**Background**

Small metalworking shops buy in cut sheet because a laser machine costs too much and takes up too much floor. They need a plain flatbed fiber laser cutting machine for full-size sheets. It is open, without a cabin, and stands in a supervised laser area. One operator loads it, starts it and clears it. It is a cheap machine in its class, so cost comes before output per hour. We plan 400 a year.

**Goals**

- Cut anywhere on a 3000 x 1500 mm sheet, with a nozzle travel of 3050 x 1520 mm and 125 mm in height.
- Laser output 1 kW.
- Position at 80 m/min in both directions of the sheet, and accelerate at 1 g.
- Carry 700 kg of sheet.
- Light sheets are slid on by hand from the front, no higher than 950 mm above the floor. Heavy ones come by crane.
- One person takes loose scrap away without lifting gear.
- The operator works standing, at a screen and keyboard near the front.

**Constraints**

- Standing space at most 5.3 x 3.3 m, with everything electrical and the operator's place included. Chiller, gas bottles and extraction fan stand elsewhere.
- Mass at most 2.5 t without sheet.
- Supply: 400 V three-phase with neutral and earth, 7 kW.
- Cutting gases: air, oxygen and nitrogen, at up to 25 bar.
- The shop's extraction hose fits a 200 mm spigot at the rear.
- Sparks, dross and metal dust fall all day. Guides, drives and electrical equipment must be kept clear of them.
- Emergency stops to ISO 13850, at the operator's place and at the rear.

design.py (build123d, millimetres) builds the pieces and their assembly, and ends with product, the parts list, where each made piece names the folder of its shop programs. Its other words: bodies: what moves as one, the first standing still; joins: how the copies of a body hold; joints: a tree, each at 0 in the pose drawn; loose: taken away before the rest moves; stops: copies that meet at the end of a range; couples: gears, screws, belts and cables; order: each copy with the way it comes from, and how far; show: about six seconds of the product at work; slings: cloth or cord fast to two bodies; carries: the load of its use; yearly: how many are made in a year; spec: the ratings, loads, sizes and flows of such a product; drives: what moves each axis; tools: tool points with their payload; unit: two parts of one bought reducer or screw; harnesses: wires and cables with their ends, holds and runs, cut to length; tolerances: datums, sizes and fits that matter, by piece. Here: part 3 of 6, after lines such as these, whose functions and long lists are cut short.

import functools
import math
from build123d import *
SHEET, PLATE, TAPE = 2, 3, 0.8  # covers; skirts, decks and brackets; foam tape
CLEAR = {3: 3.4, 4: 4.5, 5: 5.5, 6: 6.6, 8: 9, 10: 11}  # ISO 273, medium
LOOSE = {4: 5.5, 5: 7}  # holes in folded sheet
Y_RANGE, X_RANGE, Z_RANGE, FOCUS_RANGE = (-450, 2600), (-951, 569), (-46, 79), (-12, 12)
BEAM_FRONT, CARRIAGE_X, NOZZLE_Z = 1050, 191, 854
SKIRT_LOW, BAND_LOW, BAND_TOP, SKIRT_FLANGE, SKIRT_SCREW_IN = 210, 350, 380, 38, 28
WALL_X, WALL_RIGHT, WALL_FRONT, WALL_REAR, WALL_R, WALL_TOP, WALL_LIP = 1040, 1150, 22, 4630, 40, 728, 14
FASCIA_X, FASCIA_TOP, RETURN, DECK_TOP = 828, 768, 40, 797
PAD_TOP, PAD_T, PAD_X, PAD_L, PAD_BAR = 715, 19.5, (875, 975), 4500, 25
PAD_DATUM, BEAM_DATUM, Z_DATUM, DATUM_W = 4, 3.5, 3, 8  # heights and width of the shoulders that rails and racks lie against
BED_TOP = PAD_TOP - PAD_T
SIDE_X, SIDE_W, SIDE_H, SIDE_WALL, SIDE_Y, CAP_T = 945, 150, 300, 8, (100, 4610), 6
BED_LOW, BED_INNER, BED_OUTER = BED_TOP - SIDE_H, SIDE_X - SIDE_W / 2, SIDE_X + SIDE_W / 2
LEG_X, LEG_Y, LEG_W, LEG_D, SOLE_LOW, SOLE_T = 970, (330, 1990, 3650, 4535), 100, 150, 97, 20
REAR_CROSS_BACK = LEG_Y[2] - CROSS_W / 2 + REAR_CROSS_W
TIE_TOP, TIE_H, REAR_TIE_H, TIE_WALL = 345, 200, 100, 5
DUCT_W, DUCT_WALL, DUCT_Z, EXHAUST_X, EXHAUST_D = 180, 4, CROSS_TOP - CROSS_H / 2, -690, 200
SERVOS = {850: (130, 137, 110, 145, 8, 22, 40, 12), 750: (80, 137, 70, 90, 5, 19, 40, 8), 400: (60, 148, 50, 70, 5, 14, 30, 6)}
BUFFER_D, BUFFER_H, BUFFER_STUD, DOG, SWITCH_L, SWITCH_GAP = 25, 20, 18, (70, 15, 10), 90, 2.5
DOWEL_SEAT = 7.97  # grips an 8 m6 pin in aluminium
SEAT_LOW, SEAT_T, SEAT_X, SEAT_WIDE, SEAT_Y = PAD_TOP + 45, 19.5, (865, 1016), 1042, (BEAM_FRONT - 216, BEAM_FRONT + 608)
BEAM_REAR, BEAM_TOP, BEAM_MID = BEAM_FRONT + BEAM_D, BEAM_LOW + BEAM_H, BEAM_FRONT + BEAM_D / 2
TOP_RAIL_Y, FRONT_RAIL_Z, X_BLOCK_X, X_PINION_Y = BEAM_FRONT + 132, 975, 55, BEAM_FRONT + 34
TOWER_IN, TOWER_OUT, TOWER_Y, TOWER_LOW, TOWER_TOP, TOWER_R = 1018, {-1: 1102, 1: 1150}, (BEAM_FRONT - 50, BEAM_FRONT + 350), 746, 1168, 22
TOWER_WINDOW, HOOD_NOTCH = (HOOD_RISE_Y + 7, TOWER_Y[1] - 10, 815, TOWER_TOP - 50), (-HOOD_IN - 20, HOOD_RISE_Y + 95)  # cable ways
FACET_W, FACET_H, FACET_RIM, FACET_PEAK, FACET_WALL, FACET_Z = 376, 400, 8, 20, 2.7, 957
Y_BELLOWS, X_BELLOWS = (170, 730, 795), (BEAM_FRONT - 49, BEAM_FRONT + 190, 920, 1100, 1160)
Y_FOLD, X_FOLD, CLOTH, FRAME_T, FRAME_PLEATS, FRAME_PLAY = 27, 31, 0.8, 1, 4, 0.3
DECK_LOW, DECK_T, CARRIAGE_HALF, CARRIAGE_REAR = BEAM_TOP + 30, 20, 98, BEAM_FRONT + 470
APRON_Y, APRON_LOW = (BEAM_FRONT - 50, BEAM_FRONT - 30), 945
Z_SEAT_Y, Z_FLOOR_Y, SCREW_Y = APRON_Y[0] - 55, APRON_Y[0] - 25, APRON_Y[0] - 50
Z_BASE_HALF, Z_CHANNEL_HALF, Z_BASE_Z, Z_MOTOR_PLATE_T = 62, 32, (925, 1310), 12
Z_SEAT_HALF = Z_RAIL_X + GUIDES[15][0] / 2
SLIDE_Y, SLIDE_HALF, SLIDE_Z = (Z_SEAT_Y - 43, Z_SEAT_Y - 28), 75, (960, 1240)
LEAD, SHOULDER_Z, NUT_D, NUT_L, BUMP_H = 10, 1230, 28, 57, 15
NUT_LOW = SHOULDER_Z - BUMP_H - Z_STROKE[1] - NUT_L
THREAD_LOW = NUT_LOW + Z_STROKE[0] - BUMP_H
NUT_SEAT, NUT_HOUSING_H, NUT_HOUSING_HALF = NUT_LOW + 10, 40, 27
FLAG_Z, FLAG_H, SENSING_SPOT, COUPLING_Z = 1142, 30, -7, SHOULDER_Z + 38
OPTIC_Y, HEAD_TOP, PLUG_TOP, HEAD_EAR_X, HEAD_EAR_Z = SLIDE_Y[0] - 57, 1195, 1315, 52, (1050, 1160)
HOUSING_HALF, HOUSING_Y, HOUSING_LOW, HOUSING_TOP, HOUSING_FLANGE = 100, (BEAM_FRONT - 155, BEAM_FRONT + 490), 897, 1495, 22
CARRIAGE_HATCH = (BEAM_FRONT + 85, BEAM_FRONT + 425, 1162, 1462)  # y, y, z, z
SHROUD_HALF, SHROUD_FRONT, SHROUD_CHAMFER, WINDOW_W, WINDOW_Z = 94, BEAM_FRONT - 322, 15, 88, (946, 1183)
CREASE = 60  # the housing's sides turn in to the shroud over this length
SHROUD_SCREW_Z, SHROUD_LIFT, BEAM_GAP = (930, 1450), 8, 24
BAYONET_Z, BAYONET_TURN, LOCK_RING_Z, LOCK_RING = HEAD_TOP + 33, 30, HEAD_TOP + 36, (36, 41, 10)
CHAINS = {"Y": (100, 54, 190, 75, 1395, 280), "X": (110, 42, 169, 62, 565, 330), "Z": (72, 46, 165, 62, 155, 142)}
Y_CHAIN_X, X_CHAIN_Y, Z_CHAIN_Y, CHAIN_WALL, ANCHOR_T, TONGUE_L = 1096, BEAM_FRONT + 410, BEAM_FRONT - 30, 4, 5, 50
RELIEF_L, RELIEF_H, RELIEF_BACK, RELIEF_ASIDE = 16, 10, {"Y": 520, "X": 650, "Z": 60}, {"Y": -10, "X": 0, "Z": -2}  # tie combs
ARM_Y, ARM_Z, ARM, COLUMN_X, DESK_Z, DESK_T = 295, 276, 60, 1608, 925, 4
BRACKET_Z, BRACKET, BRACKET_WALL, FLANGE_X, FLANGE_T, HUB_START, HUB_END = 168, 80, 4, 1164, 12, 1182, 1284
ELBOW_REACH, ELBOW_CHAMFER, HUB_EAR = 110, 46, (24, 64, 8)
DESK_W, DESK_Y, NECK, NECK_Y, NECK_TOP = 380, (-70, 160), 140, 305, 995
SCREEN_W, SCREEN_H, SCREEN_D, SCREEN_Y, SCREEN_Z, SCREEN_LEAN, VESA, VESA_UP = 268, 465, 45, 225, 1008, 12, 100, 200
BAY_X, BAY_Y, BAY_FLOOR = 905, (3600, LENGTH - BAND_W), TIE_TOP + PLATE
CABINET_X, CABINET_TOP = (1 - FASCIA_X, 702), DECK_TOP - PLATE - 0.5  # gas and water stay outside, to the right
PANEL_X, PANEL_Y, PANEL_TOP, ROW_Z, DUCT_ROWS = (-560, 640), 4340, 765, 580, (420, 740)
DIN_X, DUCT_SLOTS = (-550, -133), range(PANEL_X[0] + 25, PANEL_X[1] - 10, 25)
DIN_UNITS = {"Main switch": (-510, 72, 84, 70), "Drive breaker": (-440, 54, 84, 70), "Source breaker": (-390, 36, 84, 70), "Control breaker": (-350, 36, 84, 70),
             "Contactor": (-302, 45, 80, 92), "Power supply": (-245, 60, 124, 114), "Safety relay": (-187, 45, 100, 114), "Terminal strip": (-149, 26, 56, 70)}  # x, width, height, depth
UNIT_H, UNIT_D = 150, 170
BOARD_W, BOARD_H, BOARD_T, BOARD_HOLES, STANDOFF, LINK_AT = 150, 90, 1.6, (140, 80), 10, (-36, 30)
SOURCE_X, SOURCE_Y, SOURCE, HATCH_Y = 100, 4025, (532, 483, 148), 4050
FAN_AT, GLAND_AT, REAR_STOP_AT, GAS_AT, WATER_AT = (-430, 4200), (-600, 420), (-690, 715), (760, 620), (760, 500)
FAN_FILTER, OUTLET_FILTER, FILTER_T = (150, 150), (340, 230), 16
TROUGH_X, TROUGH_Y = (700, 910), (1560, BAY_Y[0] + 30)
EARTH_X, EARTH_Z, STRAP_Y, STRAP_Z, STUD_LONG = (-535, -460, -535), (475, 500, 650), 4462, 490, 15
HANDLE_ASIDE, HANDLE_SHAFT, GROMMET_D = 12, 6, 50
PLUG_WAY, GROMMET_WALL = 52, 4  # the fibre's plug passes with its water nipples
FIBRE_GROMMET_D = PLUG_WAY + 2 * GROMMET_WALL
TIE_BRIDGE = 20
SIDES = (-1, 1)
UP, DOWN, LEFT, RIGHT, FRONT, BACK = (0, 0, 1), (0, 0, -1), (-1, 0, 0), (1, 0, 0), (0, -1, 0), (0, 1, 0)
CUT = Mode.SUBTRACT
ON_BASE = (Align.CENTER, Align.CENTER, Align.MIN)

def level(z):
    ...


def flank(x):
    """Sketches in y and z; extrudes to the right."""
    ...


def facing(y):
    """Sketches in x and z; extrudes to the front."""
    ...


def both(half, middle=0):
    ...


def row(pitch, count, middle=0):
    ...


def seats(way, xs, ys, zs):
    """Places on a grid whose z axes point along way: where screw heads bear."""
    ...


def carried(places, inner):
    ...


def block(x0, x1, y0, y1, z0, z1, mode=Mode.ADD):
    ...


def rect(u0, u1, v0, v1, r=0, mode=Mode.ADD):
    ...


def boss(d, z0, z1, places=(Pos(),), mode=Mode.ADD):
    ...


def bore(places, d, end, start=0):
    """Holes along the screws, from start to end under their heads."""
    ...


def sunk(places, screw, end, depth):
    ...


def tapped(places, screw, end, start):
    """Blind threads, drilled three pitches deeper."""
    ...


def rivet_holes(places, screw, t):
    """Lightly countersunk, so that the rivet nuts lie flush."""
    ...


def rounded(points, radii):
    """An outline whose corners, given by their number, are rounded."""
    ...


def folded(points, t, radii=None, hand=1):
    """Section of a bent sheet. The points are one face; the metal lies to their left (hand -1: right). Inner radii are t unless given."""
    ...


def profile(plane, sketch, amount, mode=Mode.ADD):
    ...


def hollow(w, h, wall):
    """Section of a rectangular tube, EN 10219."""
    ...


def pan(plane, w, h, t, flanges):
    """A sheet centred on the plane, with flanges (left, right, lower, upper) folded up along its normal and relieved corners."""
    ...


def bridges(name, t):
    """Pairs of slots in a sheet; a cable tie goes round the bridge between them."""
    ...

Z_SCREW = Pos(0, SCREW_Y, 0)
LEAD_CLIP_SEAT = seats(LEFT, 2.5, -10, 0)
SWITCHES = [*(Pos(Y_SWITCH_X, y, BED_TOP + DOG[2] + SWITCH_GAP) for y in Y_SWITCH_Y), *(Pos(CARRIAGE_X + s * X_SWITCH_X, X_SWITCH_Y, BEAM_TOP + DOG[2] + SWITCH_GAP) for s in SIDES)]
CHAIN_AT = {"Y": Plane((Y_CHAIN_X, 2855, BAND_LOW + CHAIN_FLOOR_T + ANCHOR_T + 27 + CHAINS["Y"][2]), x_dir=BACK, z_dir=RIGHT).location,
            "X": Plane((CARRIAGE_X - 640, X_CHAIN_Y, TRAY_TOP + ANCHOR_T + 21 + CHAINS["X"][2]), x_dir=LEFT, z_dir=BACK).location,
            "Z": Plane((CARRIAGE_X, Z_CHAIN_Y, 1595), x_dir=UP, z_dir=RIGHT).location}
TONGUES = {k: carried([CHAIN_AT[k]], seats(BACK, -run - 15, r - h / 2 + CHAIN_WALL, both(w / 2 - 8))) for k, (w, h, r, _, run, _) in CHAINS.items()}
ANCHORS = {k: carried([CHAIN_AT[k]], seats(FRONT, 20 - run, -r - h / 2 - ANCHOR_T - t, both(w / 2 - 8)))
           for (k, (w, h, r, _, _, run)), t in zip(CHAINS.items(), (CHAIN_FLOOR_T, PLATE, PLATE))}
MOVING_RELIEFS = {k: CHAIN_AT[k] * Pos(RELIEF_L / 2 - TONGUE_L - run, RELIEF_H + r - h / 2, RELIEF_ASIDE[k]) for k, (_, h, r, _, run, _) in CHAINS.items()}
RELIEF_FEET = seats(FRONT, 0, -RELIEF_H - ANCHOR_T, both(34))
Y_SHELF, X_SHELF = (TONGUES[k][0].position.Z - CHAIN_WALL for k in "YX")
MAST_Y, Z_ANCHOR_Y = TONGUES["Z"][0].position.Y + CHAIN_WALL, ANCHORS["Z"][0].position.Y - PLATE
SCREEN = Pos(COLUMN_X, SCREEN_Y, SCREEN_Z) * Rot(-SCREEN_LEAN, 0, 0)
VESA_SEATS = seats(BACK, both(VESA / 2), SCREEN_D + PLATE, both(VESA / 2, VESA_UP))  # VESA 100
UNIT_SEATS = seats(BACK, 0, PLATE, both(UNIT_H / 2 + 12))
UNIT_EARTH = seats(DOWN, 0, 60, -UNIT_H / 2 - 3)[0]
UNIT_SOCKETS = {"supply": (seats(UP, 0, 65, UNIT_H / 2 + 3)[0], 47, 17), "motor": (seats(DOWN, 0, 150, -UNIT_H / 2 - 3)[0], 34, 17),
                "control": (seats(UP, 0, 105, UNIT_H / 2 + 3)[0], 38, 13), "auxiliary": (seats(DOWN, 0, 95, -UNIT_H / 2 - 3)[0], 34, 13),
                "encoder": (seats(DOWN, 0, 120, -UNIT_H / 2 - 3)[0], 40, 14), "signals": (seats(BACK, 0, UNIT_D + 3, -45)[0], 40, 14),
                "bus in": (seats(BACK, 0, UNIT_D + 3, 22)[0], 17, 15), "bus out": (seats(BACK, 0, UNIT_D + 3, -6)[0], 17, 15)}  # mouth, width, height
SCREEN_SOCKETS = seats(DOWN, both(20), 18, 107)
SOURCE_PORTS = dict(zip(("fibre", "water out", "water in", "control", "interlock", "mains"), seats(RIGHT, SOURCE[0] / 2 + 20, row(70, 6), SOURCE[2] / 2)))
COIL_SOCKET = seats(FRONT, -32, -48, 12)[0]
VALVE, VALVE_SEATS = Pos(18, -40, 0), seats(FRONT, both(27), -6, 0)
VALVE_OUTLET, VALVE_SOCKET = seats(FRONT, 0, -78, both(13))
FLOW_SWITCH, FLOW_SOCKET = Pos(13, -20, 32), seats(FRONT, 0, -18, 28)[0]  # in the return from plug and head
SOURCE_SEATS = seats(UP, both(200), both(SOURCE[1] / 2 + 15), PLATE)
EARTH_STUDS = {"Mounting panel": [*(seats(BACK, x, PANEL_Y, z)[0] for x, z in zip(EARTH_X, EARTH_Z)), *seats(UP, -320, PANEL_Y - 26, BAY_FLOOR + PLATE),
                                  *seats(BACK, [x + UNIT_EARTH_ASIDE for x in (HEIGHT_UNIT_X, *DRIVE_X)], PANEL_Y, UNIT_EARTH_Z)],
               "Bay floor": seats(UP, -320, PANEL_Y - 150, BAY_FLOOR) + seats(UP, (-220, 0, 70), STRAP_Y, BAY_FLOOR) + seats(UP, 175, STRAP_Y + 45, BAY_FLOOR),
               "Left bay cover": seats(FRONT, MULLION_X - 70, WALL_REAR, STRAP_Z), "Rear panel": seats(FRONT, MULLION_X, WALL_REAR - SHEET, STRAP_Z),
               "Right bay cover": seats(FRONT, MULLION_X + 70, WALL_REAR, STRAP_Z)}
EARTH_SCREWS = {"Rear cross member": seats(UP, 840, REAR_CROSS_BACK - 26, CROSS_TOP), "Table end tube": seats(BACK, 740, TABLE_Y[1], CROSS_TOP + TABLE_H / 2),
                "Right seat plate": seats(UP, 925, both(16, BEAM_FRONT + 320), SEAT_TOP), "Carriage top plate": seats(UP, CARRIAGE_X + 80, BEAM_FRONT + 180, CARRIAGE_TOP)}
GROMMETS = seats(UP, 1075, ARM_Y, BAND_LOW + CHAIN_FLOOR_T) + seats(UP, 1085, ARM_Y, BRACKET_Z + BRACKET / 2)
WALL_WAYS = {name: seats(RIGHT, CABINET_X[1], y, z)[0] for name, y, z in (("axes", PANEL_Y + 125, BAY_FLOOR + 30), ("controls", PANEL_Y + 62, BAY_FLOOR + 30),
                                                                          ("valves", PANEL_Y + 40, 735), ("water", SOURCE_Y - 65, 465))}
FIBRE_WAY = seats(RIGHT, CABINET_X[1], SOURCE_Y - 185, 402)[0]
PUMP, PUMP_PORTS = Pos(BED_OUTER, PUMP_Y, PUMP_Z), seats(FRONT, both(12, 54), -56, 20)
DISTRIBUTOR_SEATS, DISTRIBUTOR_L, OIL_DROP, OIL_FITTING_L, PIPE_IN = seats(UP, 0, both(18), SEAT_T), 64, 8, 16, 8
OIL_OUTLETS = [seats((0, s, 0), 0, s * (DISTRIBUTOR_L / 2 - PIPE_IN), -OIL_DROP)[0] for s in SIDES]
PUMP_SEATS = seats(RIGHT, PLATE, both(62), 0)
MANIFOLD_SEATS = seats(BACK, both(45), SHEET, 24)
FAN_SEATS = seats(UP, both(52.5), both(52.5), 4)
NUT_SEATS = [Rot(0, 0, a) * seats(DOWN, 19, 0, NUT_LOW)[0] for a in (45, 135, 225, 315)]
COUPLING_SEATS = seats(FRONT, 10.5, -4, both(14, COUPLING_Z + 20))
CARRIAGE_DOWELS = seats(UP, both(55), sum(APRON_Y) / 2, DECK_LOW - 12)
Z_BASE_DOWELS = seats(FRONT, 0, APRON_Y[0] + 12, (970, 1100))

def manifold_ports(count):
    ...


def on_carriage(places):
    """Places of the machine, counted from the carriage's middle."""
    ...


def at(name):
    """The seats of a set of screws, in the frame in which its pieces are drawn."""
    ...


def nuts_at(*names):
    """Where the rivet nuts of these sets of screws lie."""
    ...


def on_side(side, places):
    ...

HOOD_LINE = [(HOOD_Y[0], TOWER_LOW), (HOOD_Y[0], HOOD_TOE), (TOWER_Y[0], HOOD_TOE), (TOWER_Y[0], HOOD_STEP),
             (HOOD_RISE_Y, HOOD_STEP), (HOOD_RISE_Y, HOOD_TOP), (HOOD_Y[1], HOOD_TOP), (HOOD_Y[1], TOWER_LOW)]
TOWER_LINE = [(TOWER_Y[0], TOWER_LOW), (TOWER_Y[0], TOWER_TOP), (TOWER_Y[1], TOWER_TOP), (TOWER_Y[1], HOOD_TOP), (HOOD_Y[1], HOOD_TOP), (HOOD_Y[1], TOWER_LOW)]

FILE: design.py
def make_tower_outer_cheek():
    with BuildPart() as cheek:
        with BuildSketch(flank(-SHEET / 2)):
            add(rounded(TOWER_LINE, {1: TOWER_R, 2: 2 * SHEET, 3: SHEET, 4: 2 * SHEET}))
            rect(*both(FACET_W / 2 - 25, sum(TOWER_Y) / 2), *both(FACET_H / 2 - 25, FACET_Z), 20, CUT)  # hand hole
        extrude(amount=SHEET)
    return cheek.part


def make_tower_inner_cheek():
    with BuildPart() as cheek:
        with BuildSketch(flank(-SHEET / 2)):
            add(rounded([*HOOD_LINE[:3], *TOWER_LINE[1:3], (TOWER_Y[1], TOWER_LOW)], {1: 2 * SHEET, 3: TOWER_R, 4: 2 * SHEET}))
            rect(*TOWER_WINDOW, 12, CUT)
        extrude(amount=SHEET)
    return cheek.part


def facet_body(inset):
    """A low pyramid on a drafted rim."""
    with BuildPart() as body:
        for z in (0, FACET_RIM - inset):
            draft = z * math.tan(math.radians(4))
            with BuildSketch(level(z)):
                RectangleRounded(FACET_W - 2 * (inset + draft), FACET_H - 2 * (inset + draft), 10 - inset - draft)
        with BuildSketch(level(FACET_PEAK - inset)), Locations((0, 70)):
            RectangleRounded(8, 8, 3)
        loft(ruled=True)
        fillet(body.edges().filter_by_position(Axis.Z, *both(0.01, FACET_RIM - inset)), 2 * PLATE - inset)
    return body.part


def make_tower_cap():
    with BuildPart() as cap:
        add(facet_body(0))
        add(facet_body(FACET_WALL), mode=CUT)
    return cap.part


def make_cap_tape():
    with BuildPart() as tape:
        with BuildSketch():
            RectangleRounded(FACET_W, FACET_H, 10)
            RectangleRounded(FACET_W - 12, FACET_H - 12, 4, mode=CUT)
        extrude(amount=TAPE)
    return tape.part


def arch(u0, u1, low0, low1, top, inset, wall):
    a, b = inset, inset + wall
    return rounded([(u0 + a, low0), (u0 + b, low0), (u0 + b, top - b), (u1 - b, top - b), (u1 - b, low1), (u1 - a, low1), (u1 - a, top - a), (u0 + a, top - a)], {})


def bellows(plane, length, pleats, fold, outline, frame):
    """Pleated over three sides, with a guide frame at each end and after every few pleats."""
    folds = (arch(*outline, 0.2, CLOTH), arch(*outline, fold - CLOTH - 0.5, CLOTH))
    bays = pleats // FRAME_PLEATS
    pitch = (length - FRAME_T) / bays
    step = (pitch - FRAME_T) / (2 * FRAME_PLEATS)
    with BuildPart() as cloth:
        loft([(plane.offset(FRAME_T + k * step) * folds[k % 2]).face() for k in range(2 * FRAME_PLEATS + 1)], ruled=True, clean=False)
    with BuildPart() as guide:
        profile(plane, frame, FRAME_T)
    with BuildPart() as cover:
        places = [Pos(plane.z_dir * k * pitch) for k in range(bays + 1)]
        add(each(places, guide.part) + each(places[:-1], cloth.part), clean=False)
    return cover.part


def make_y_bellows(length, pleats):
    """Its frames straddle the rail pad and slide on it, either side of rail, rack and stop."""
    w, low, top = Y_BELLOWS
    outline, (x0, x1) = (*both(w / 2), low, low, top), (x - SIDE_X for x in PAD_X)
    with BuildSketch() as frame:
        rect(*both(w / 2), low, top)
        rect(x0 - 8, x1 + 8, PAD_TOP - 6, low)
        rect(Y_FOLD - FRAME_PLAY - w / 2, x1 - 9, PAD_TOP, top - Y_FOLD + FRAME_PLAY, mode=CUT)
        rect(x0 - 1, x1 + 1, BED_TOP, PAD_TOP + FRAME_PLAY, mode=CUT)
        rect(x0 - 1, 0, BED_TOP, PAD_TOP + PAD_DATUM + FRAME_PLAY, mode=CUT)
        with Locations(*[(p.position.X - SIDE_X, p.position.Z) for p in at("hood")[-2:]]):
            Circle(6, mode=CUT)
    return bellows(facing(length / 2), length, pleats, Y_FOLD, outline, frame.sketch)


def make_x_bellows(length, pleats):
    """Its frames slide on the rack and the stop blocks, and along the front rail."""
    return bellows(flank(0), length, pleats, X_FOLD, X_BELLOWS, arch(*X_BELLOWS, 0, X_FOLD - FRAME_PLAY))


def tie_comb(half, high):
    """Holds two bundles at the height of the chain's middle. They lie on the face y = 0, along x."""
    with BuildPart() as comb:
        block(*both(RELIEF_L / 2), -high, 0, *both(half))
        block(*both(RELIEF_L / 2), -high, -PLATE, *both(TIE_BRIDGE + 7), CUT)
        for z in row(TIE_BRIDGE + 4, 3):
            block(*both(4.5), -PLATE, 0, *both(2, z), CUT)
    return comb.part


def make_tie_comb():
    with BuildPart() as comb:
        add(tie_comb(41, RELIEF_H + ANCHOR_T))
        bore(RELIEF_FEET, 5, RELIEF_H + ANCHOR_T)
    return comb.part


def make_energy_chain(axis):
    w, h, r, pitch, moving, fixed = CHAINS[axis]
    with BuildPart() as chain:
        for half, wide, mode in ((h / 2, w / 2, Mode.ADD), (h / 2 - CHAIN_WALL, w / 2 - 6, CUT)):
            with BuildSketch():
                Circle(r + half)
                Circle(r - half, mode=CUT)
                rect(-2 * r, 0, -2 * r, 2 * r, mode=CUT)
                rect(-moving, 0, r - half, r + half)
                rect(-fixed, 0, -r - half, half - r)
            extrude(amount=wide, both=True, mode=mode)
        bend = round(math.pi * r / pitch)
        seams = [Rot(0, 0, -180 * k / bend) * Pos(0, r) for k in range(1, bend)]
        seams += [Pos(-u, v) for run, v in ((moving, r), (fixed, -r)) for u in range(2, run - 10, pitch)]
        with BuildSketch(*[Plane(place * Plane.YZ.location) for place in seams]):
            Rectangle(h + 2, w + 2)
            Rectangle(h - 3, w - 3, mode=CUT)
        extrude(amount=0.75, both=True, mode=CUT)
        block(-moving - TONGUE_L, -moving, r - h / 2, r - h / 2 + CHAIN_WALL, *both(w / 2 - 3))
        add(CHAIN_AT[axis].inverse() * MOVING_RELIEFS[axis] * tie_comb(31, RELIEF_H))
        bore(carried([CHAIN_AT[axis].inverse()], TONGUES[axis]), CLEAR[5], CHAIN_WALL)
    return chain.part


def make_chain_anchor(axis):
    """The chain's fixed end bracket."""
    w, h, r, _, _, fixed = CHAINS[axis]
    with BuildPart() as anchor:
        block(-fixed, 36 - fixed, -r - h / 2 - ANCHOR_T, 8 - r, *both(w / 2 + 3))
        block(-fixed, 36 - fixed, -r - h / 2, 8 - r, *both(w / 2 + 0.3), CUT)
        bore(carried([CHAIN_AT[axis].inverse()], ANCHORS[axis]), 5, 10)
    return anchor.part


# Carriage and Z unit

def make_carriage_top_plate():
    with BuildPart() as plate:
        with BuildSketch(level(DECK_LOW)):
            rect(*both(CARRIAGE_HALF), APRON_Y[0], CARRIAGE_REAR, 2)
            rect(*both(62), BEAM_FRONT + 200, CARRIAGE_REAR - 35, 20, CUT)
            with Locations((0, X_PINION_Y)):
                Circle(46, mode=CUT)
        extrude(amount=DECK_T)
        sunk(at("top block"), 5, 11, DECK_T)
        bore(at("apron"), CLEAR[8], DECK_T)
        boss(8, 0, 40, CARRIAGE_DOWELS, CUT)
        bore(on_carriage(at("reducer plate")[8:]), 8, 40)
        bore(at("striker"), 6, 40)
        boss(12, 0, SWITCH_L, on_carriage(SWITCHES[2:]), CUT)  # M12 x 1
        bore(on_carriage(EARTH_SCREWS["Carriage top plate"]), 5, DECK_T)
        tapped(at("left housing") + at("right housing"), 5, 14, 0)
    return plate.part


def make_carriage_apron():
    with BuildPart() as apron:
        block(*both(CARRIAGE_HALF - 2), *APRON_Y, APRON_LOW, DECK_LOW)
        sunk(at("front block"), 5, 11, 20)
        bore(at("Z base"), 8, 40)
        tapped(at("apron"), 8, 38, DECK_T)
        boss(DOWEL_SEAT, -10, 12, Z_BASE_DOWELS, CUT)
        boss(DOWEL_SEAT, 0, 12, CARRIAGE_DOWELS, CUT)
    return apron.part


def make_z_base():
    with BuildPart() as base:
        block(*both(Z_BASE_HALF), Z_SEAT_Y - Z_DATUM, APRON_Y[0], *Z_BASE_Z)
        block(*both(Z_SEAT_HALF), Z_SEAT_Y - Z_DATUM, Z_SEAT_Y, *Z_BASE_Z, CUT)
        block(*both(Z_CHANNEL_HALF), Z_SEAT_Y, Z_FLOOR_Y, *Z_BASE_Z, CUT)
        sunk(at("Z base"), 8, 15, 10)
        boss(8, 0, 40, Z_BASE_DOWELS, CUT)
        tapped(at("Z rail"), 4, 22, 0)
        tapped(at("fixed support") + at("floating support"), 6, 47, 33)
        tapped(at("Z motor plate"), 6, 27, 0)
        tapped(at("Z switch"), 3, 13, 0)
        tapped(at("lead clip"), 3, 9, 0)
    return base.part


def make_z_motor_plate():
    with BuildPart() as plate:
        with BuildSketch(level(Z_BASE_Z[1])):
            rect(*both(Z_BASE_HALF), SCREW_Y - 31, APRON_Y[0], 3)
            with Locations((0, SCREW_Y)):
                Circle(SERVOS[400][2] / 2, mode=CUT)
        extrude(amount=Z_MOTOR_PLATE_T)
        chamfer(plate.edges().filter_by(GeomType.CIRCLE).group_by(SortBy.RADIUS)[-1].sort_by(Axis.Z)[-1], 0.5)
        bore(at("Z motor plate"), CLEAR[6], Z_MOTOR_PLATE_T)
        bore(at("Z servo"), 5, 20)
    return plate.part


def make_nut_housing():
    with BuildPart() as housing:
        block(*both(NUT_HOUSING_HALF), SLIDE_Y[1], SCREW_Y + 20, NUT_SEAT, NUT_SEAT + NUT_HOUSING_H)
        boss(NUT_D, NUT_SEAT, NUT_SEAT + NUT_HOUSING_H, [Z_SCREW], CUT)
        chamfer(housing.edges().filter_by(GeomType.CIRCLE).sort_by(Axis.Z)[0], 0.5)
        tapped(at("ball nut"), 5, 22, 0)
        tapped(at("nut housing"), 6, 22, 0)
    return housing.part


def make_z_slide():
    with BuildPart() as slide:
        block(*both(SLIDE_HALF), *SLIDE_Y, *SLIDE_Z)
        sunk(at("Z block"), 4, 8, 7)
        sunk(at("nut housing"), 6, 8, 7)
        bore(at("head"), 6, 30)
        bore(at("mast"), 5, 30)
        tapped(at("flag"), 4, 12, 0)
    return slide.part


def make_z_flag():
    with BuildPart() as flag:
        with BuildSketch(flank(-SLIDE_HALF - SHEET)):
            rect(SLIDE_Y[0], APRON_Y[0] - 6, *both(FLAG_H / 2, FLAG_Z), 2)
            rect(*SLIDE_Y, FLAG_Z, FLAG_Z + 38, 2)
        extrude(amount=SHEET)
        bore(at("flag"), CLEAR[4], SHEET)
    return flag.part


def make_z_chain_mast():
    with BuildPart() as mast:
        front = SLIDE_Y[0] - PLATE
        profile(flank(-40), folded([(front, SLIDE_Z[1] - 36), (front, 1330), (MAST_Y, 1330 + front - MAST_Y), (MAST_Y, 1460)], PLATE, hand=-1), 80)
        bore(at("mast"), CLEAR[5], PLATE)
        bore(on_carriage(TONGUES["Z"]), CLEAR[5], CHAIN_WALL + PLATE)
    return mast.part


def make_ball_screw():
    with BuildPart() as screw:
        boss(16, THREAD_LOW, SHOULDER_Z)
        boss(12, SHOULDER_Z, SHOULDER_Z + 36)
        boss(10, SHOULDER_Z, SHOULDER_Z + 53)
        boss(13, THREAD_LOW - 4, THREAD_LOW)
        boss(10.01, THREAD_LOW - 14, THREAD_LOW)  # m5
        ends = screw.edges().filter_by(GeomType.CIRCLE).sort_by(Axis.Z)
        chamfer([ends[0], ends[-1]], 0.5)
    return screw.part


def make_ball_nut():
    with BuildPart() as nut:  # DIN 69051-5, 16 x 10
        boss(48, NUT_LOW, NUT_SEAT)
        block(*both(24), *both(20), NUT_LOW, NUT_SEAT, Mode.INTERSECT)
        boss(NUT_D - 0.02, NUT_SEAT, NUT_LOW + NUT_L)
        boss(16, NUT_LOW, NUT_LOW + NUT_L, mode=CUT)
        bore(NUT_SEATS, CLEAR[5], 10)
    return nut.part


def screw_support(z0, z1, screws, ring):
    with BuildPart() as unit:
        block(*both(30), -8, 25, z0, z1)
        block(*both(17), -18, 0, z0, z1)
        boss(17.06, z0, z1, mode=CUT)
        boss(21.06, *ring, mode=CUT)
        bore(carried([Z_SCREW.inverse()], at(screws)), CLEAR[6], 33)
    return unit.part


def make_fixed_support():
    return screw_support(SHOULDER_Z, SHOULDER_Z + 25, "fixed support", (SHOULDER_Z + 4.45, SHOULDER_Z + 20.55))


def make_fixed_support_rings():
    with BuildPart() as rings:
        boss(17, SHOULDER_Z, SHOULDER_Z + 26)
        boss(21, SHOULDER_Z + 4.5, SHOULDER_Z + 20.5)
        boss(12, SHOULDER_Z, SHOULDER_Z + 26, mode=CUT)
    return rings.part


def make_bearing_lock_nut():
    with BuildPart() as nut:
        with BuildSketch():
            RectangleRounded(19, 19, 3)
            Circle(6, mode=CUT)
        extrude(amount=8)
    return nut.part


def make_floating_support():
    return screw_support(THREAD_LOW - 20, THREAD_LOW, "floating support", (THREAD_LOW - 13, THREAD_LOW - 3))


def make_floating_support_ring():
    with BuildPart() as ring:
        boss(21, THREAD_LOW - 12, THREAD_LOW - 4)
        boss(10, THREAD_LOW - 12, THREAD_LOW - 4, mode=CUT)
    return ring.part


def make_ring(inner, outer, high):
    with BuildPart() as ring:
        boss(outer, 0, high)
        boss(inner, 0, high, mode=CUT)
    return ring.part


def make_coupling():
    with BuildPart() as coupling:
        boss(30, COUPLING_Z, COUPLING_Z + 40)
        boss(10, COUPLING_Z, COUPLING_Z + 20, mode=CUT)
        boss(14, COUPLING_Z + 20, COUPLING_Z + 40, mode=CUT)
        for z in (COUPLING_Z, COUPLING_Z + 26):
            block(0, 15, *both(0.6), z, z + 14, CUT)
        sunk(COUPLING_SEATS, 3, 4, 12)
        bore(COUPLING_SEATS, 3, 20)
    return coupling.part


def make_z_limit_switch():
    with BuildPart() as switch:
        block(-10, 0, *both(9), *both(15))
        sunk(seats(LEFT, -6, both(4.5), 8), 3, 6, 4)
        bore(seats(LEFT, -10, 0, SENSING_SPOT), 12, 0.2)
    return switch.part


def make_cable_clip():
    with BuildPart() as clip:
        boss(9, -5, 5)
        block(2.5, 4.5, -15, 0, -5, 5)
        boss(7, -5, 5, mode=CUT)
        bore(LEAD_CLIP_SEAT, CLEAR[3], 2)
    return clip.part


HEAD_PORTS = dict(zip(("sensor", "focus motor", "focus encoder", "gas", "water out", "water in"),
                      seats(UP, -29, row(22, 3, 6), HEAD_TOP + 14) + seats(UP, 29, both(24), HEAD_TOP + 14) + seats(FRONT, 0, -46, HEAD_TOP - 25)))
PLUG_PORTS = {"water in": seats(UP, 21, 0, HEAD_TOP + 68)[0], "water out": seats(FRONT, 0, -26, HEAD_TOP + 57)[0]}
LENS_Z = NOZZLE_Z + 150


def make_cutting_head():
    back = SLIDE_Y[0] - OPTIC_Y
    with BuildPart() as head:
        block(*both(40), -38, back, 1035, HEAD_TOP)  # collimator and focus drive
        chamfer(head.edges().filter_by(Axis.Z).group_by(Axis.Y)[0], 5)
        block(*both(37), *both(36), 935, 1035)
        block(*both(32), -42, -36, 945, 968)  # window drawer
        boss(12, 0, 8, seats(FRONT, both(22), -42, 956) + seats(FRONT, both(26), -36, 1015))
        boss(62, NOZZLE_Z + 48, 935)  # capacitive sensor
        boss(36, HEAD_TOP, HEAD_TOP + 45)  # QBH socket
        for z in HEAD_EAR_Z:
            block(*both(HEAD_EAR_X + 9), back - 8, back, *both(11, z))
        boss(29, BAYONET_Z - 2, BAYONET_Z + 1.5, mode=CUT)  # bayonet groove and its two ways in
        with Locations(Pos(0, 0, BAYONET_Z) * Rot(0, 0, BAYONET_TURN)):
            Box(29, 3.4, 20, align=ON_BASE, mode=CUT)
        boss(12, -14, 0, HEAD_PORTS.values())
        bore(carried([Pos(0, -OPTIC_Y, 0)], at("head")), CLEAR[6], 8)
        boss(20, NOZZLE_Z, HEAD_TOP + 45, mode=CUT)
        boss(27, 940, HEAD_TOP - 10, mode=CUT)
        boss(38.06, LENS_Z + FOCUS_RANGE[0] - 20, LENS_Z + FOCUS_RANGE[1] + 20, mode=CUT)
    return head.part


def make_focus_lens():
    with BuildPart() as lens:
        boss(38, LENS_Z - 20, LENS_Z + 20)
        boss(27, LENS_Z + 4, LENS_Z + 20, mode=CUT)
        boss(27, LENS_Z - 20, LENS_Z - 4, mode=CUT)
    return lens.part


def make_ceramic_ring():
    with BuildPart() as ring:
        with BuildSketch(Plane.XZ):
            Polygon((5.5, 14), (15, 14), (18, 20), (18, 28), (16.5, 29), (16.5, 31), (18, 32), (18, 48), (10, 48), (10, 58), (5.5, 58), align=None)
        revolve(axis=Axis.Z)
    return ring.part


def make_nozzle():
    with BuildPart() as nozzle:
        with BuildSketch(Plane.XZ):
            Polygon((0.75, 0), (2.5, 0), (14, 10), (14, 14), (5.5, 14), (5.5, 19), (4, 19), align=None)
        revolve(axis=Axis.Z)
    return nozzle.part


def make_fibre_plug():
    """The socket's lock ring is screwed up against its collar, and draws the bayonet tight."""
    collar = LOCK_RING_Z + LOCK_RING[2]
    with BuildPart() as plug:  # QBH
        boss(20, HEAD_TOP + 15, collar)
        boss(LOCK_RING[1], collar, collar + 3)
        boss(28, collar, PLUG_TOP - 50)
        boss(14, PLUG_TOP - 50, PLUG_TOP - 40)
        block(*both(14), *both(1.5), *both(1.5, BAYONET_Z))  # bayonet lugs
        block(0, 21, *both(4), HEAD_TOP + 55, HEAD_TOP + 62)
        boss(10, -14, 0, PLUG_PORTS.values())
    return plug.part


def housing_side(side):
    crease, y1, top, rear_low = HOUSING_Y[0] + CREASE, HOUSING_Y[1] - SHEET, HOUSING_TOP - SHEET, X_BELLOWS[3]
    y0 = crease + 12
    with BuildPart() as panel:
        plane = Plane((side * HOUSING_HALF, (y0 + y1) / 2, (HOUSING_LOW + top) / 2), x_dir=(0, -side, 0), z_dir=(-side, 0, 0))
        pan(plane, y1 - y0, top - HOUSING_LOW, SHEET, (HOUSING_FLANGE * (side > 0), HOUSING_FLANGE * (side < 0), 0, HOUSING_FLANGE))
        plan = [(side * SHROUD_HALF, HOUSING_Y[0]), (side * HOUSING_HALF, crease), (side * HOUSING_HALF, y0 - PLATE)]
        profile(level(HOUSING_LOW), folded(plan, SHEET, hand=side), top - HOUSING_LOW)
        block(side * HOUSING_HALF, side * (HOUSING_HALF - SHEET), y0 - PLATE, y0, HOUSING_LOW, top - 3 * SHEET)
        with BuildSketch(flank(0)):
            rect(BEAM_FRONT - BEAM_GAP, y1 + 10, HOUSING_LOW - 10, rear_low)
            rect(BEAM_FRONT - BEAM_GAP, BEAM_REAR + BEAM_GAP, HOUSING_LOW - 10, DECK_LOW + 1, 4)
        extrude(amount=side * HOUSING_HALF, mode=CUT)
        bore(on_side(side, at("left housing") + at("right housing")), CLEAR[5], SHEET)
        rivet_holes(on_side(side, nuts_at("roof")), 4, SHEET)
    return panel.part


def make_left_housing_side():
    with BuildPart() as panel:
        add(housing_side(-1))
        with BuildSketch(flank(-HOUSING_HALF)):
            rect(*both(CHAINS["X"][0] / 2 + 3, X_CHAIN_Y), X_SHELF - 2, X_SHELF + CHAIN_WALL + PLUG_WAY, 2)  # the fibre's plug passes in the open chain
        extrude(amount=SHEET, mode=CUT)
    return panel.part


def make_right_housing_side():
    y0, y1, z0, z1 = CARRIAGE_HATCH
    with BuildPart() as panel:
        add(housing_side(1))
        with BuildSketch(flank(HOUSING_HALF)):
            rect(y0 + 22, y1 - 22, z0 + 22, z1 - 22, 10)
        extrude(amount=-SHEET, mode=CUT)
        rivet_holes(nuts_at("carriage hatch"), 4, SHEET)
    return panel.part


def make_carriage_hatch():
    with BuildPart() as hatch:
        with BuildSketch(flank(HOUSING_HALF)):
            rect(*CARRIAGE_HATCH, 6)
        extrude(amount=SHEET)
        bore(at("carriage hatch"), LOOSE[4], SHEET)
    return hatch.part


def make_housing_roof():
    with BuildPart() as roof:
        section = folded([(HOUSING_Y[1], X_BELLOWS[3]), (HOUSING_Y[1], HOUSING_TOP), (HOUSING_Y[0], HOUSING_TOP)], SHEET)
        profile(flank(-HOUSING_HALF), section, 2 * HOUSING_HALF)
        with BuildSketch(level(HOUSING_TOP)):
            rect(*both(43), HOUSING_Y[0] - 10, Z_ANCHOR_Y + 2, 4)
            for s in SIDES:
                Polygon(*[(s * SHROUD_HALF, HOUSING_Y[0]), (s * HOUSING_HALF, HOUSING_Y[0]), (s * HOUSING_HALF, HOUSING_Y[0] + CREASE)][::s], align=None)
        extrude(amount=-SHEET, mode=CUT)
        bore(at("roof"), LOOSE[4], SHEET)
    return roof.part


def make_x_chain_bracket():
    with BuildPart() as bracket:
        profile(facing(X_CHAIN_Y + 55), folded([(-24, X_SHELF), (-CARRIAGE_HALF, X_SHELF), (-CARRIAGE_HALF, X_SHELF - 35)], PLATE), 110)
        bore(on_carriage(TONGUES["X"]), CLEAR[5], CHAIN_WALL + PLATE)
    return bracket.part


def make_z_chain_bracket():
    with BuildPart() as bracket:
        profile(level(1381), folded([(-CARRIAGE_HALF, Z_ANCHOR_Y + 35), (-CARRIAGE_HALF, Z_ANCHOR_Y), (42, Z_ANCHOR_Y)], PLATE), 101)
        bore(on_carriage(at("Z anchor")), CLEAR[5], PLATE)
    return bracket.part


def shroud_line(inset=0):
    half, front, corner = SHROUD_HALF - inset, SHROUD_FRONT + inset, SHROUD_CHAMFER - inset * (1 - math.tan(math.radians(22.5)))
    return [(-half, HOUSING_Y[0] - 0.5), (-half, front + corner), (corner - half, front), (half - corner, front), (half, front + corner), (half, HOUSING_Y[0] - 0.5)]

def make_head_shroud():
    """It hangs on its four screws by hooked slots, and lifts off once they are slackened."""
    with BuildPart() as shroud:
        profile(level(HOUSING_LOW), folded(shroud_line(), SHEET), HOUSING_TOP - HOUSING_LOW)
        with BuildSketch(facing(SHROUD_FRONT + SHEET)):
            rect(*both(WINDOW_W / 2), *WINDOW_Z, 16)
        extrude(amount=SHEET, mode=CUT)
        with BuildSketch(flank(0)):
            for _, y, z in (place.position for place in on_side(1, at("shroud"))):
                with Locations((y, z - SHROUD_LIFT / 2)):
                    SlotCenterToCenter(SHROUD_LIFT, CLEAR[4], rotation=90)
                rect(y, HOUSING_Y[0], *both(CLEAR[4] / 2, z - SHROUD_LIFT))
        extrude(amount=SHROUD_HALF, both=True, mode=CUT)
    return shroud.part


def make_shroud_roof():
    with BuildPart() as roof:
        with BuildSketch(level(HOUSING_TOP - SHEET)):
            add(rounded(shroud_line(SHEET), dict.fromkeys(range(1, 5), SHEET)))
            rect(*both(43), MAST_Y - CHAINS["Z"][1] - 4, HOUSING_Y[0] + 10, 4, CUT)
        extrude(amount=SHEET)
    return roof.part


def make_shroud_window():
    with BuildPart() as pane:
        with BuildSketch(facing(SHROUD_FRONT + SHEET + TAPE + PLATE)):
            rect(*both(WINDOW_W / 2 + 12), WINDOW_Z[0] - 12, WINDOW_Z[1] + 12, 10)
        extrude(amount=PLATE)
    return pane.part


def make_window_tape():
    with BuildPart() as tape:
        with BuildSketch(facing(SHROUD_FRONT + SHEET + TAPE)):
            rect(*both(WINDOW_W / 2 + 12), WINDOW_Z[0] - 12, WINDOW_Z[1] + 12, 10)
            rect(*both(WINDOW_W / 2), *WINDOW_Z, 16, CUT)
        extrude(amount=TAPE)
    return tape.part


def make_shroud_tab():
    with BuildPart() as tab:
        profile(level(-15), folded([(SHEET / 2, -24), (SHEET / 2, 0), (SHEET / 2 + 24 * (HOUSING_HALF - SHROUD_HALF) / CREASE, 24)], SHEET), 30)
        rivet_holes(seats(RIGHT, SHEET / 2, -12, 0), 4, SHEET)
    return tab.part


# Console

def make_console_bracket():
    with BuildPart() as bracket:
        profile(flank(BED_OUTER), Pos(ARM_Y, BRACKET_Z) * hollow(BRACKET, BRACKET, BRACKET_WALL), FLANGE_X - BED_OUTER)
        bore(GROMMETS[1:], GROMMET_D, BRACKET_WALL)
    return bracket.part


def console_flange(hole):
    with BuildPart() as flange:
        with BuildSketch(flank(0)):
            RectangleRounded(134, BRACKET, 6)
            Circle(22, mode=CUT)
            with GridLocations(108, 50, 2, 2):
                Circle(hole / 2, mode=CUT)
        extrude(amount=FLANGE_T)
    return flange.part


def make_bracket_flange():
    return console_flange(8)


def make_arm_flange():
    return console_flange(CLEAR[8])


RISER_X, RISER_LOW, RISER_MITRE = FLANGE_X + 2 * FLANGE_T + ARM / 2, 156, 30


def make_console_riser():
    with BuildPart() as riser:
        profile(level(RISER_LOW - ARM), hollow(ARM, ARM, PLATE), ARM_Z - BRACKET / 2 - RISER_LOW + ARM)
        split(bisect_by=Plane(Pos(0, 0, RISER_LOW) * Rot(0, -RISER_MITRE, 0)))
        bore(seats(LEFT, -ARM / 2, 0, BRACKET_Z + 4), 44, PLATE)
    return riser.part


def make_console_hub():
    with BuildPart() as hub:
        profile(flank(HUB_START), hollow(BRACKET, BRACKET, BRACKET_WALL), HUB_END - HUB_START)
        bore(seats(DOWN, RISER_X, 0, -BRACKET / 2), 50, 4)
    return hub.part


def hub_plate(hole):
    with BuildPart() as plate:
        with BuildSketch(flank(0)):
            RectangleRounded(BRACKET, BRACKET, 8)
            Circle(hole / 2, mode=CUT)
        extrude(amount=BRACKET_WALL)
    return plate.part


def make_hub_end_plate():
    return hub_plate(50)


def make_hub_back_plate():
    return hub_plate(4.5)


def make_hub_ear():
    length, w, t = HUB_EAR
    with BuildPart() as ear:
        profile(level(-t / 2), rounded([(0, -w / 2), (length, -w / 2), (length, w / 2), (0, w / 2)], {1: 8, 2: 8}), t)
    return ear.part


def make_console_arm():
    with BuildPart() as arm:
        profile(flank(HUB_END + 4), hollow(ARM, ARM, PLATE), COLUMN_X - ARM / 2 - HUB_END - 4)
    return arm.part


def elbow_line(half):
    """The outside of the elbow, about the crossing of arm and column."""
    corner = ELBOW_CHAMFER + (half - BRACKET / 2) * (1 - math.tan(math.radians(22.5)))
    return [(-ELBOW_REACH, -half), (half - corner, -half), (half, corner - half), (half, ELBOW_REACH)]


def make_elbow_cheek():
    half = BRACKET / 2 - 3
    with BuildPart() as cheek:
        profile(facing(BRACKET_WALL / 2), rounded([*elbow_line(half), (-half, ELBOW_REACH), (-half, half), (-ELBOW_REACH, half)], {0: 3, 3: 3, 4: 3, 5: 6, 6: 3}), BRACKET_WALL)
    return cheek.part


def make_elbow_wrap():
    with BuildPart() as wrap:
        profile(facing(ARM / 2), folded(elbow_line(ARM / 2), PLATE, hand=-1), ARM)
    return wrap.part


def make_console_column():
    with BuildPart() as column:
        profile(level(0), hollow(ARM, ARM, PLATE), DESK_Z - ARM_Z - ARM / 2)
    return column.part


def make_column_collar():
    with BuildPart() as collar:
        profile(level(-20), hollow(ARM + 10, ARM + 10, BRACKET_WALL), 20)
    return collar.part


def make_keyboard_tray():
    with BuildPart() as tray:
        with BuildSketch(level(DESK_Z)):
            rect(*both(DESK_W / 2), *DESK_Y, 15)
            rect(*both(NECK / 2 + 6), 0, NECK_Y + NECK / 2 + 6, 10)
            rect(*both(24), *both(24, ARM_Y), 6, CUT)
            rect(*both(NECK / 2 - 10), ARM_Y + 39, NECK_Y + NECK / 2 - 4, 6, CUT)  # way to the stop button
        extrude(amount=DESK_T)
    return tray.part


def make_tray_rib():
    with BuildPart() as rib:
        profile(flank(-DESK_T / 2), rounded([(70, 0), (NECK_Y - NECK / 2, 0), (NECK_Y - NECK / 2, 24), (70, 6)], {3: 4}), DESK_T)
    return rib.part


CONSOLE_STOP = seats(FRONT, 0, NECK_Y - NECK / 2, (DESK_Z + DESK_T + NECK_TOP) / 2)  # faces the operator between keyboard and screen (ISO 13850)


def make_console_neck():
    with BuildPart() as neck:
        profile(level(DESK_Z + DESK_T), Pos(0, NECK_Y) * hollow(NECK, NECK, PLATE), NECK_TOP - DESK_Z - DESK_T)
        bore(CONSOLE_STOP, 22.5, PLATE)
    return neck.part


def make_screen_bracket():
    lean = math.radians(SCREEN_LEAN)
    top = (SCREEN * Pos(0, SCREEN_D, VESA_UP + VESA / 2 + 15)).position
    knee = top.Y - (top.Z - NECK_TOP) * math.tan(lean)
    with BuildPart() as bracket:
        profile(flank(COLUMN_X - NECK / 2), folded([(top.Y, top.Z), (knee, NECK_TOP), (NECK_Y + NECK / 2, NECK_TOP)], PLATE), NECK)
        bore(at("screen"), CLEAR[4], PLATE)
    return bracket.part


def make_screen_gusset():
    slope, low = math.tan(math.radians(SCREEN_LEAN)), NECK_TOP + PLATE
    top = (SCREEN * Pos(0, SCREEN_D + PLATE, VESA_UP + VESA / 2)).position
    knee, heel = top.Y - (top.Z - low) * slope, NECK_Y + NECK / 2 - 2
    with BuildPart() as gusset:
        profile(flank(-PLATE / 2), rounded([(knee + 8, low), (heel, low), (top.Y + 10, top.Z), (top.Y, top.Z), (knee + 8 * slope, low + 8)], {2: 4}), PLATE)
    return gusset.part


def make_screen_housing():
    with BuildPart() as housing:
        pan(Plane((0, SCREEN_D, SCREEN_H / 2), x_dir=RIGHT, z_dir=FRONT), SCREEN_W, SCREEN_H, SHEET, (SCREEN_D - 4,) * 4)
        block(*both(40), 0, SCREEN_D - 12, 0, SHEET, CUT)  # cable way
        bore(VESA_SEATS, CLEAR[4], PLATE + SHEET)
    return housing.part


def make_panel_computer():
    with BuildPart() as computer:
        with BuildSketch(facing(3.5)):
            rect(*both(SCREEN_W / 2), 3, SCREEN_H, 10)
        extrude(amount=3.5)
        block(*both(SCREEN_W / 2 - 8), 3.5, SCREEN_D - SHEET, 110, SCREEN_H - 8)
        boss(16, -3, 0, SCREEN_SOCKETS)
        bore(VESA_SEATS, 4, 13)
    return computer.part


def make_keyboard():
    with BuildPart() as keyboard:
        with BuildSketch():
            RectangleRounded(280, 120, 5)
        extrude(amount=13)
        with BuildSketch(level(13)), GridLocations(19, 19, 14, 5):
            Rectangle(16, 16)
        extrude(amount=3)
    return keyboard.part


def make_mouse():
    with BuildPart() as mouse:
        with BuildSketch():
            SlotOverall(110, 62, rotation=90)
        extrude(amount=32)
        fillet(mouse.edges().group_by(Axis.Z)[-1], 22)
    return mouse.part


# Electrical bay and services

def make_bay_floor():
    with BuildPart() as floor:
        pan(Plane((0, sum(BAY_Y) / 2, TIE_TOP)), 2 * BAY_X, BAY_Y[1] - BAY_Y[0], PLATE, (40, 40, 0, 30))
        block(TROUGH_X[0] - 2, BAY_X, BAY_Y[0], TROUGH_Y[1] + 2, TIE_TOP, TIE_TOP + 40, CUT)
        with BuildSketch(level(TIE_TOP)), Locations(FAN_AT), GridLocations(10, 1, 9, 1):
            SlotOverall(92, 6, rotation=90)
        extrude(amount=PLATE, mode=CUT)
        rivet_holes(nuts_at("panel", "source"), 5, PLATE)
        rivet_holes(nuts_at("fan"), 4, PLATE)
        bore(EARTH_STUDS["Bay floor"], 5, PLATE)
        bridges("Bay floor", PLATE)
    return floor.part


def make_bay_wall():
    """Shuts source and switchgear off from the hoppers' dust, and from the gas valves and the water block."""
    (x0, x1), rear = CABINET_X, WALL_REAR - SHEET - 1
    with BuildPart() as wall:
        profile(level(BAY_FLOOR), folded([(x0, rear), (x0, REAR_CROSS_BACK), (x1, REAR_CROSS_BACK), (x1, rear)], SHEET), CABINET_TOP - BAY_FLOOR)
        for z0, z1 in ((BAY_FLOOR, BAND_TOP + 6), (FASCIA_TOP - 6, CABINET_TOP)):
            block(x0, x1, BAY_Y[1] - 2 * PLATE, rear, z0, z1, CUT)
        block(x0, 0, WALL_REAR - RETURN - 1, rear, BAND_TOP, CABINET_TOP, CUT)
        bore(seats(FRONT, EXHAUST_X, REAR_CROSS_BACK, DUCT_Z), EXHAUST_D + 12, SHEET)
        bore(WALL_WAYS.values(), GROMMET_D, SHEET)
        bore([FIBRE_WAY], FIBRE_GROMMET_D, SHEET)
    return wall.part


def make_filter(w, h):
    """The mat pulls out of its frame for washing."""
    with BuildPart() as frame:
        with BuildSketch():
            RectangleRounded(w, h, 6)
        extrude(amount=FILTER_T)
        block(*both(w / 2 - 10), *both(h / 2 - 10), 0, FILTER_T - 6, CUT)
    return frame.part


def make_cable_trough():
    with BuildPart() as trough:
        x0, x1 = TROUGH_X
        profile(facing(TROUGH_Y[1]), folded([(x0, TIE_TOP + 40), (x0, TIE_TOP), (x1, TIE_TOP), (x1, TIE_TOP + 40)], SHEET), TROUGH_Y[1] - TROUGH_Y[0])
        block(x1 - 3 * SHEET, x1, TROUGH_Y[0], LEG_Y[1] - 110, TIE_TOP, TIE_TOP + 40, CUT)  # the cables turn out to the chain
        bridges("Cable trough", SHEET)
    return trough.part


def make_mounting_panel():
    with BuildPart() as panel:
        plane = Plane((sum(PANEL_X) / 2, PANEL_Y, (BAY_FLOOR + PANEL_TOP) / 2), x_dir=RIGHT, z_dir=FRONT)
        pan(plane, PANEL_X[1] - PANEL_X[0] + 20, PANEL_TOP - BAY_FLOOR, PLATE, (42, 42, 42, 0))
        bore(at("panel"), LOOSE[5], PLATE)
        rivet_holes(nuts_at("top-hat rail", "duct"), 4, PLATE)
        rivet_holes(nuts_at("unit"), 5, PLATE)
        bore(EARTH_STUDS["Mounting panel"], 5, PLATE)
        bore(at("board"), 3, 16)
    return panel.part


def make_top_hat_rail():
    with BuildPart() as rail:  # EN 60715, 35 x 7.5
        section = folded([(6.5, 17.5), (6.5, 13.5), (0, 13.5), (0, -13.5), (6.5, -13.5), (6.5, -17.5)], 1, dict.fromkeys(range(1, 5), 0.5))
        profile(flank(DIN_X[0]), section, DIN_X[1] - DIN_X[0])
        bore(carried([Pos(0, -PANEL_Y, -ROW_Z)], at("top-hat rail")), CLEAR[4], 1)
    return rail.part


def make_rail_unit(name):
    """Switchgear that snaps onto the top-hat rail."""
    _, w, h, depth = DIN_UNITS[name]
    with BuildPart() as unit:
        block(*both(w / 2), 3, depth - 18, *both(h / 2))
        block(*both(w / 2), 3, depth, *both(22.5 if depth < 100 else h / 2 - 8))
        if name == "Main switch":
            block(*both(HANDLE_SHAFT / 2, HANDLE_ASIDE), depth, WALL_REAR + 14 - PANEL_Y, *both(HANDLE_SHAFT / 2))
        elif name.endswith("breaker"):
            block(*both(w / 2 - 4), depth, depth + 10, 0, 8)  # toggle
        block(*both(w / 2), 3, 7.5, *both(17), CUT)
        block(*both(w / 2), 6.45, 7.5, *both(17.55), CUT)
    return unit.part


def make_panel_unit(w):
    """A drive or controller in a book-shaped case."""
    with BuildPart() as unit:
        block(*both(w / 2), 0, UNIT_D, *both(UNIT_H / 2))
        block(*both(w / 2), 0, PLATE, *both(UNIT_H / 2 + 22))
        with Locations(*[(x, 22, 0) for x in row(10, w // 10 - 1)]):
            Box(5, 28, UNIT_H, mode=CUT)  # cooling channels
        block(*both(w / 2 - 8), UNIT_D - 1, UNIT_D, 40, 62, CUT)  # display
        for mouth, wide, high in UNIT_SOCKETS.values():
            with Locations(Plane(mouth.position, x_dir=RIGHT, z_dir=Plane(mouth).z_dir).offset(-3)):
                Box(wide, high, 3, align=ON_BASE)
        boss(12, -3, 0, [UNIT_EARTH])
        boss(9, 0, 4, [UNIT_EARTH])  # earth screw
        bore(UNIT_SEATS, CLEAR[5], PLATE)
    return unit.part


def make_wiring_duct():
    with BuildPart() as duct:
        block(*PANEL_X, 0, 60, *both(20))
        block(*PANEL_X, SHEET, 60 - SHEET, *both(20 - SHEET), CUT)
        with Locations(*[(x, 33, 0) for x in DUCT_SLOTS]):
            Box(15, 44, 40, mode=CUT)
        screws = seats(BACK, row(550, 3, sum(PANEL_X) / 2), SHEET, 0)
        with BuildSketch(facing(SHEET)), Locations(*[(place.position.X, 0) for place in screws]):
            SlotOverall(12, LOOSE[4])
        extrude(amount=SHEET, mode=CUT)
        bore(screws, 16, -50, -60)
    return duct.part


def make_terminal_board():
    with BuildPart() as board:
        with BuildSketch():
            Rectangle(BOARD_W, BOARD_H)
            with GridLocations(*BOARD_HOLES, 2, 2):
                Circle(1.6, mode=CUT)
            with Locations(LINK_AT), GridLocations(33.3, 1, 2, 1):  # D-sub 15
                Circle(1.6, mode=CUT)
        extrude(amount=BOARD_T)
    return board.part


def make_earth_stud():
    with BuildPart() as stud:  # the knurled head, which sinks flush into the sheet, isn't drawn
        boss(5, 0, STUD_LONG)
        chamfer(stud.edges().sort_by(Axis.Z)[-1], 0.5)
    return stud.part


def make_earth_nut():
    with BuildPart() as nut:  # DIN 6923
        add(make_nut(5, 8, 5))
        add(make_ring(5, 11.8, 1))
    return nut.part


def make_earth_screw():
    with BuildPart() as screw:  # DIN 6921
        add(make_earth_nut())
        boss(5, -10, 5)
    return screw.part


def make_grommet(t, hole=GROMMET_D):
    with BuildPart() as grommet:
        boss(hole, -t, 0)
        boss(hole + 8, 0, 3)
        boss(hole + 3, -t - 3, -t)
        boss(hole - 2 * GROMMET_WALL, -t - 3, 3, mode=CUT)
    return grommet.part


def make_standoff():
    with BuildPart() as standoff:
        with BuildSketch():
            RegularPolygon(2.75, 6, major_radius=False)
        extrude(amount=-STANDOFF)
        boss(3, -STANDOFF - 6, -STANDOFF)
        boss(3, -6, 0, mode=CUT)
    return standoff.part


def make_laser_source():
    length, w, h = SOURCE
    with BuildPart() as source:  # 19 inch rack case
        Box(length, w - 36, h, align=ON_BASE)
        block(-length / 2 - 4, -length / 2, *both(w / 2), 0, h)
        for x in both(200):
            block(*both(15, x), *both(w / 2 + 28), 0, PLATE)
        for y in both(205):
            block(-length / 2 - 44, -length / 2, *both(6, y), 20, h - 20)
            block(-length / 2 - 32, -length / 2 - 4, *both(6, y), 32, h - 32, CUT)
        boss(30, 0, 26, seats(LEFT, -length / 2, -140, h / 2))  # stop button
        boss(22, 0, 14, seats(LEFT, -length / 2, 40, h / 2))  # key switch
        boss(24, -20, 0, SOURCE_PORTS.values())
        bore(SOURCE_SEATS, LOOSE[5], PLATE)
    return source.part


def make_fan():
    with BuildPart() as fan:
        block(*both(60), *both(60), 0, 4)
        boss(119, 0, 38)
        boss(114, 0, 38, mode=CUT)
        boss(46, 0, 34)
        with Locations((0, 0, 18)), PolarLocations(39, 7):
            Box(37, 30, 1.5, rotation=(40, 0, 0))
        bore(FAN_SEATS, CLEAR[4], 4)
    return fan.part


def make_manifold(ports, valves):
    """Its inlets reach through the rear panel."""
    with BuildPart() as manifold:
        block(*both(55), -40, 0, -32, 32)
        boss(18, 0, 24, seats(BACK, row(26, ports), 0, 0))
        for x in row(36, valves):
            block(*both(15, x), -36, -6, 32, 72)
        boss(16, -8, 0, [COIL_SOCKET] if valves else manifold_ports(ports))
        bore(MANIFOLD_SEATS, 5, 15)
        if valves:
            bore(carried([VALVE], VALVE_SEATS), 5, 19)
        else:
            bore([FLOW_SWITCH], 12, 14)
    return manifold.part


def make_proportional_valve():
    """Flanged onto the gas manifold's outlet."""
    with BuildPart() as valve:
        block(*both(34), -6, 0, *both(25))
        block(*both(20), -70, 0, *both(25))
        boss(16, -8, 0, [VALVE_OUTLET, VALVE_SOCKET])
        bore(VALVE_SEATS, CLEAR[5], 6)
    return valve.part


def make_flow_switch():
    with BuildPart() as switch:
        add(make_nut(12, 19, 8))
        boss(12, -10, 8)
        boss(22, 8, 40)
        boss(10, -12, 0, [FLOW_SOCKET])
    return switch.part


def make_oil_pump():
    with BuildPart() as pump:
        block(0, PLATE, *both(74), *both(20))
        block(0, 90, *both(48), -20, 45)
        boss(10, 45, 58, [Pos(60, 0, 0)])
        boss(34, 58, 70, [Pos(60, 0, 0)])  # pull knob
        boss(84, -120, -20, [Pos(46, 0, 0)])  # tank
        boss(10, -8, 0, PUMP_PORTS)
        bore(PUMP_SEATS, CLEAR[5], PLATE)
    return pump.part


def make_oil_distributor():
    """Hangs under a seat plate between the two rail blocks; its inlet stands up through the plate."""
    with BuildPart() as distributor:
        block(*both(10), *both(DISTRIBUTOR_L / 2), -2 * OIL_DROP, 0)
        boss(4, 0, PIPE_IN, OIL_OUTLETS, CUT)
        boss(10, 0, SEAT_T + 4)
        bore(DISTRIBUTOR_SEATS, 5, SEAT_T + 2 * OIL_DROP)
    return distributor.part


def make_oil_fitting():
    with BuildPart() as fitting:
        add(make_nut(3, 10, 6))
        boss(6, -6, 0)
        boss(9.5, 6, OIL_FITTING_L)
        boss(3, -6, OIL_FITTING_L, mode=CUT)
        boss(4, OIL_FITTING_L - PIPE_IN, OIL_FITTING_L, mode=CUT)
    return fitting.part
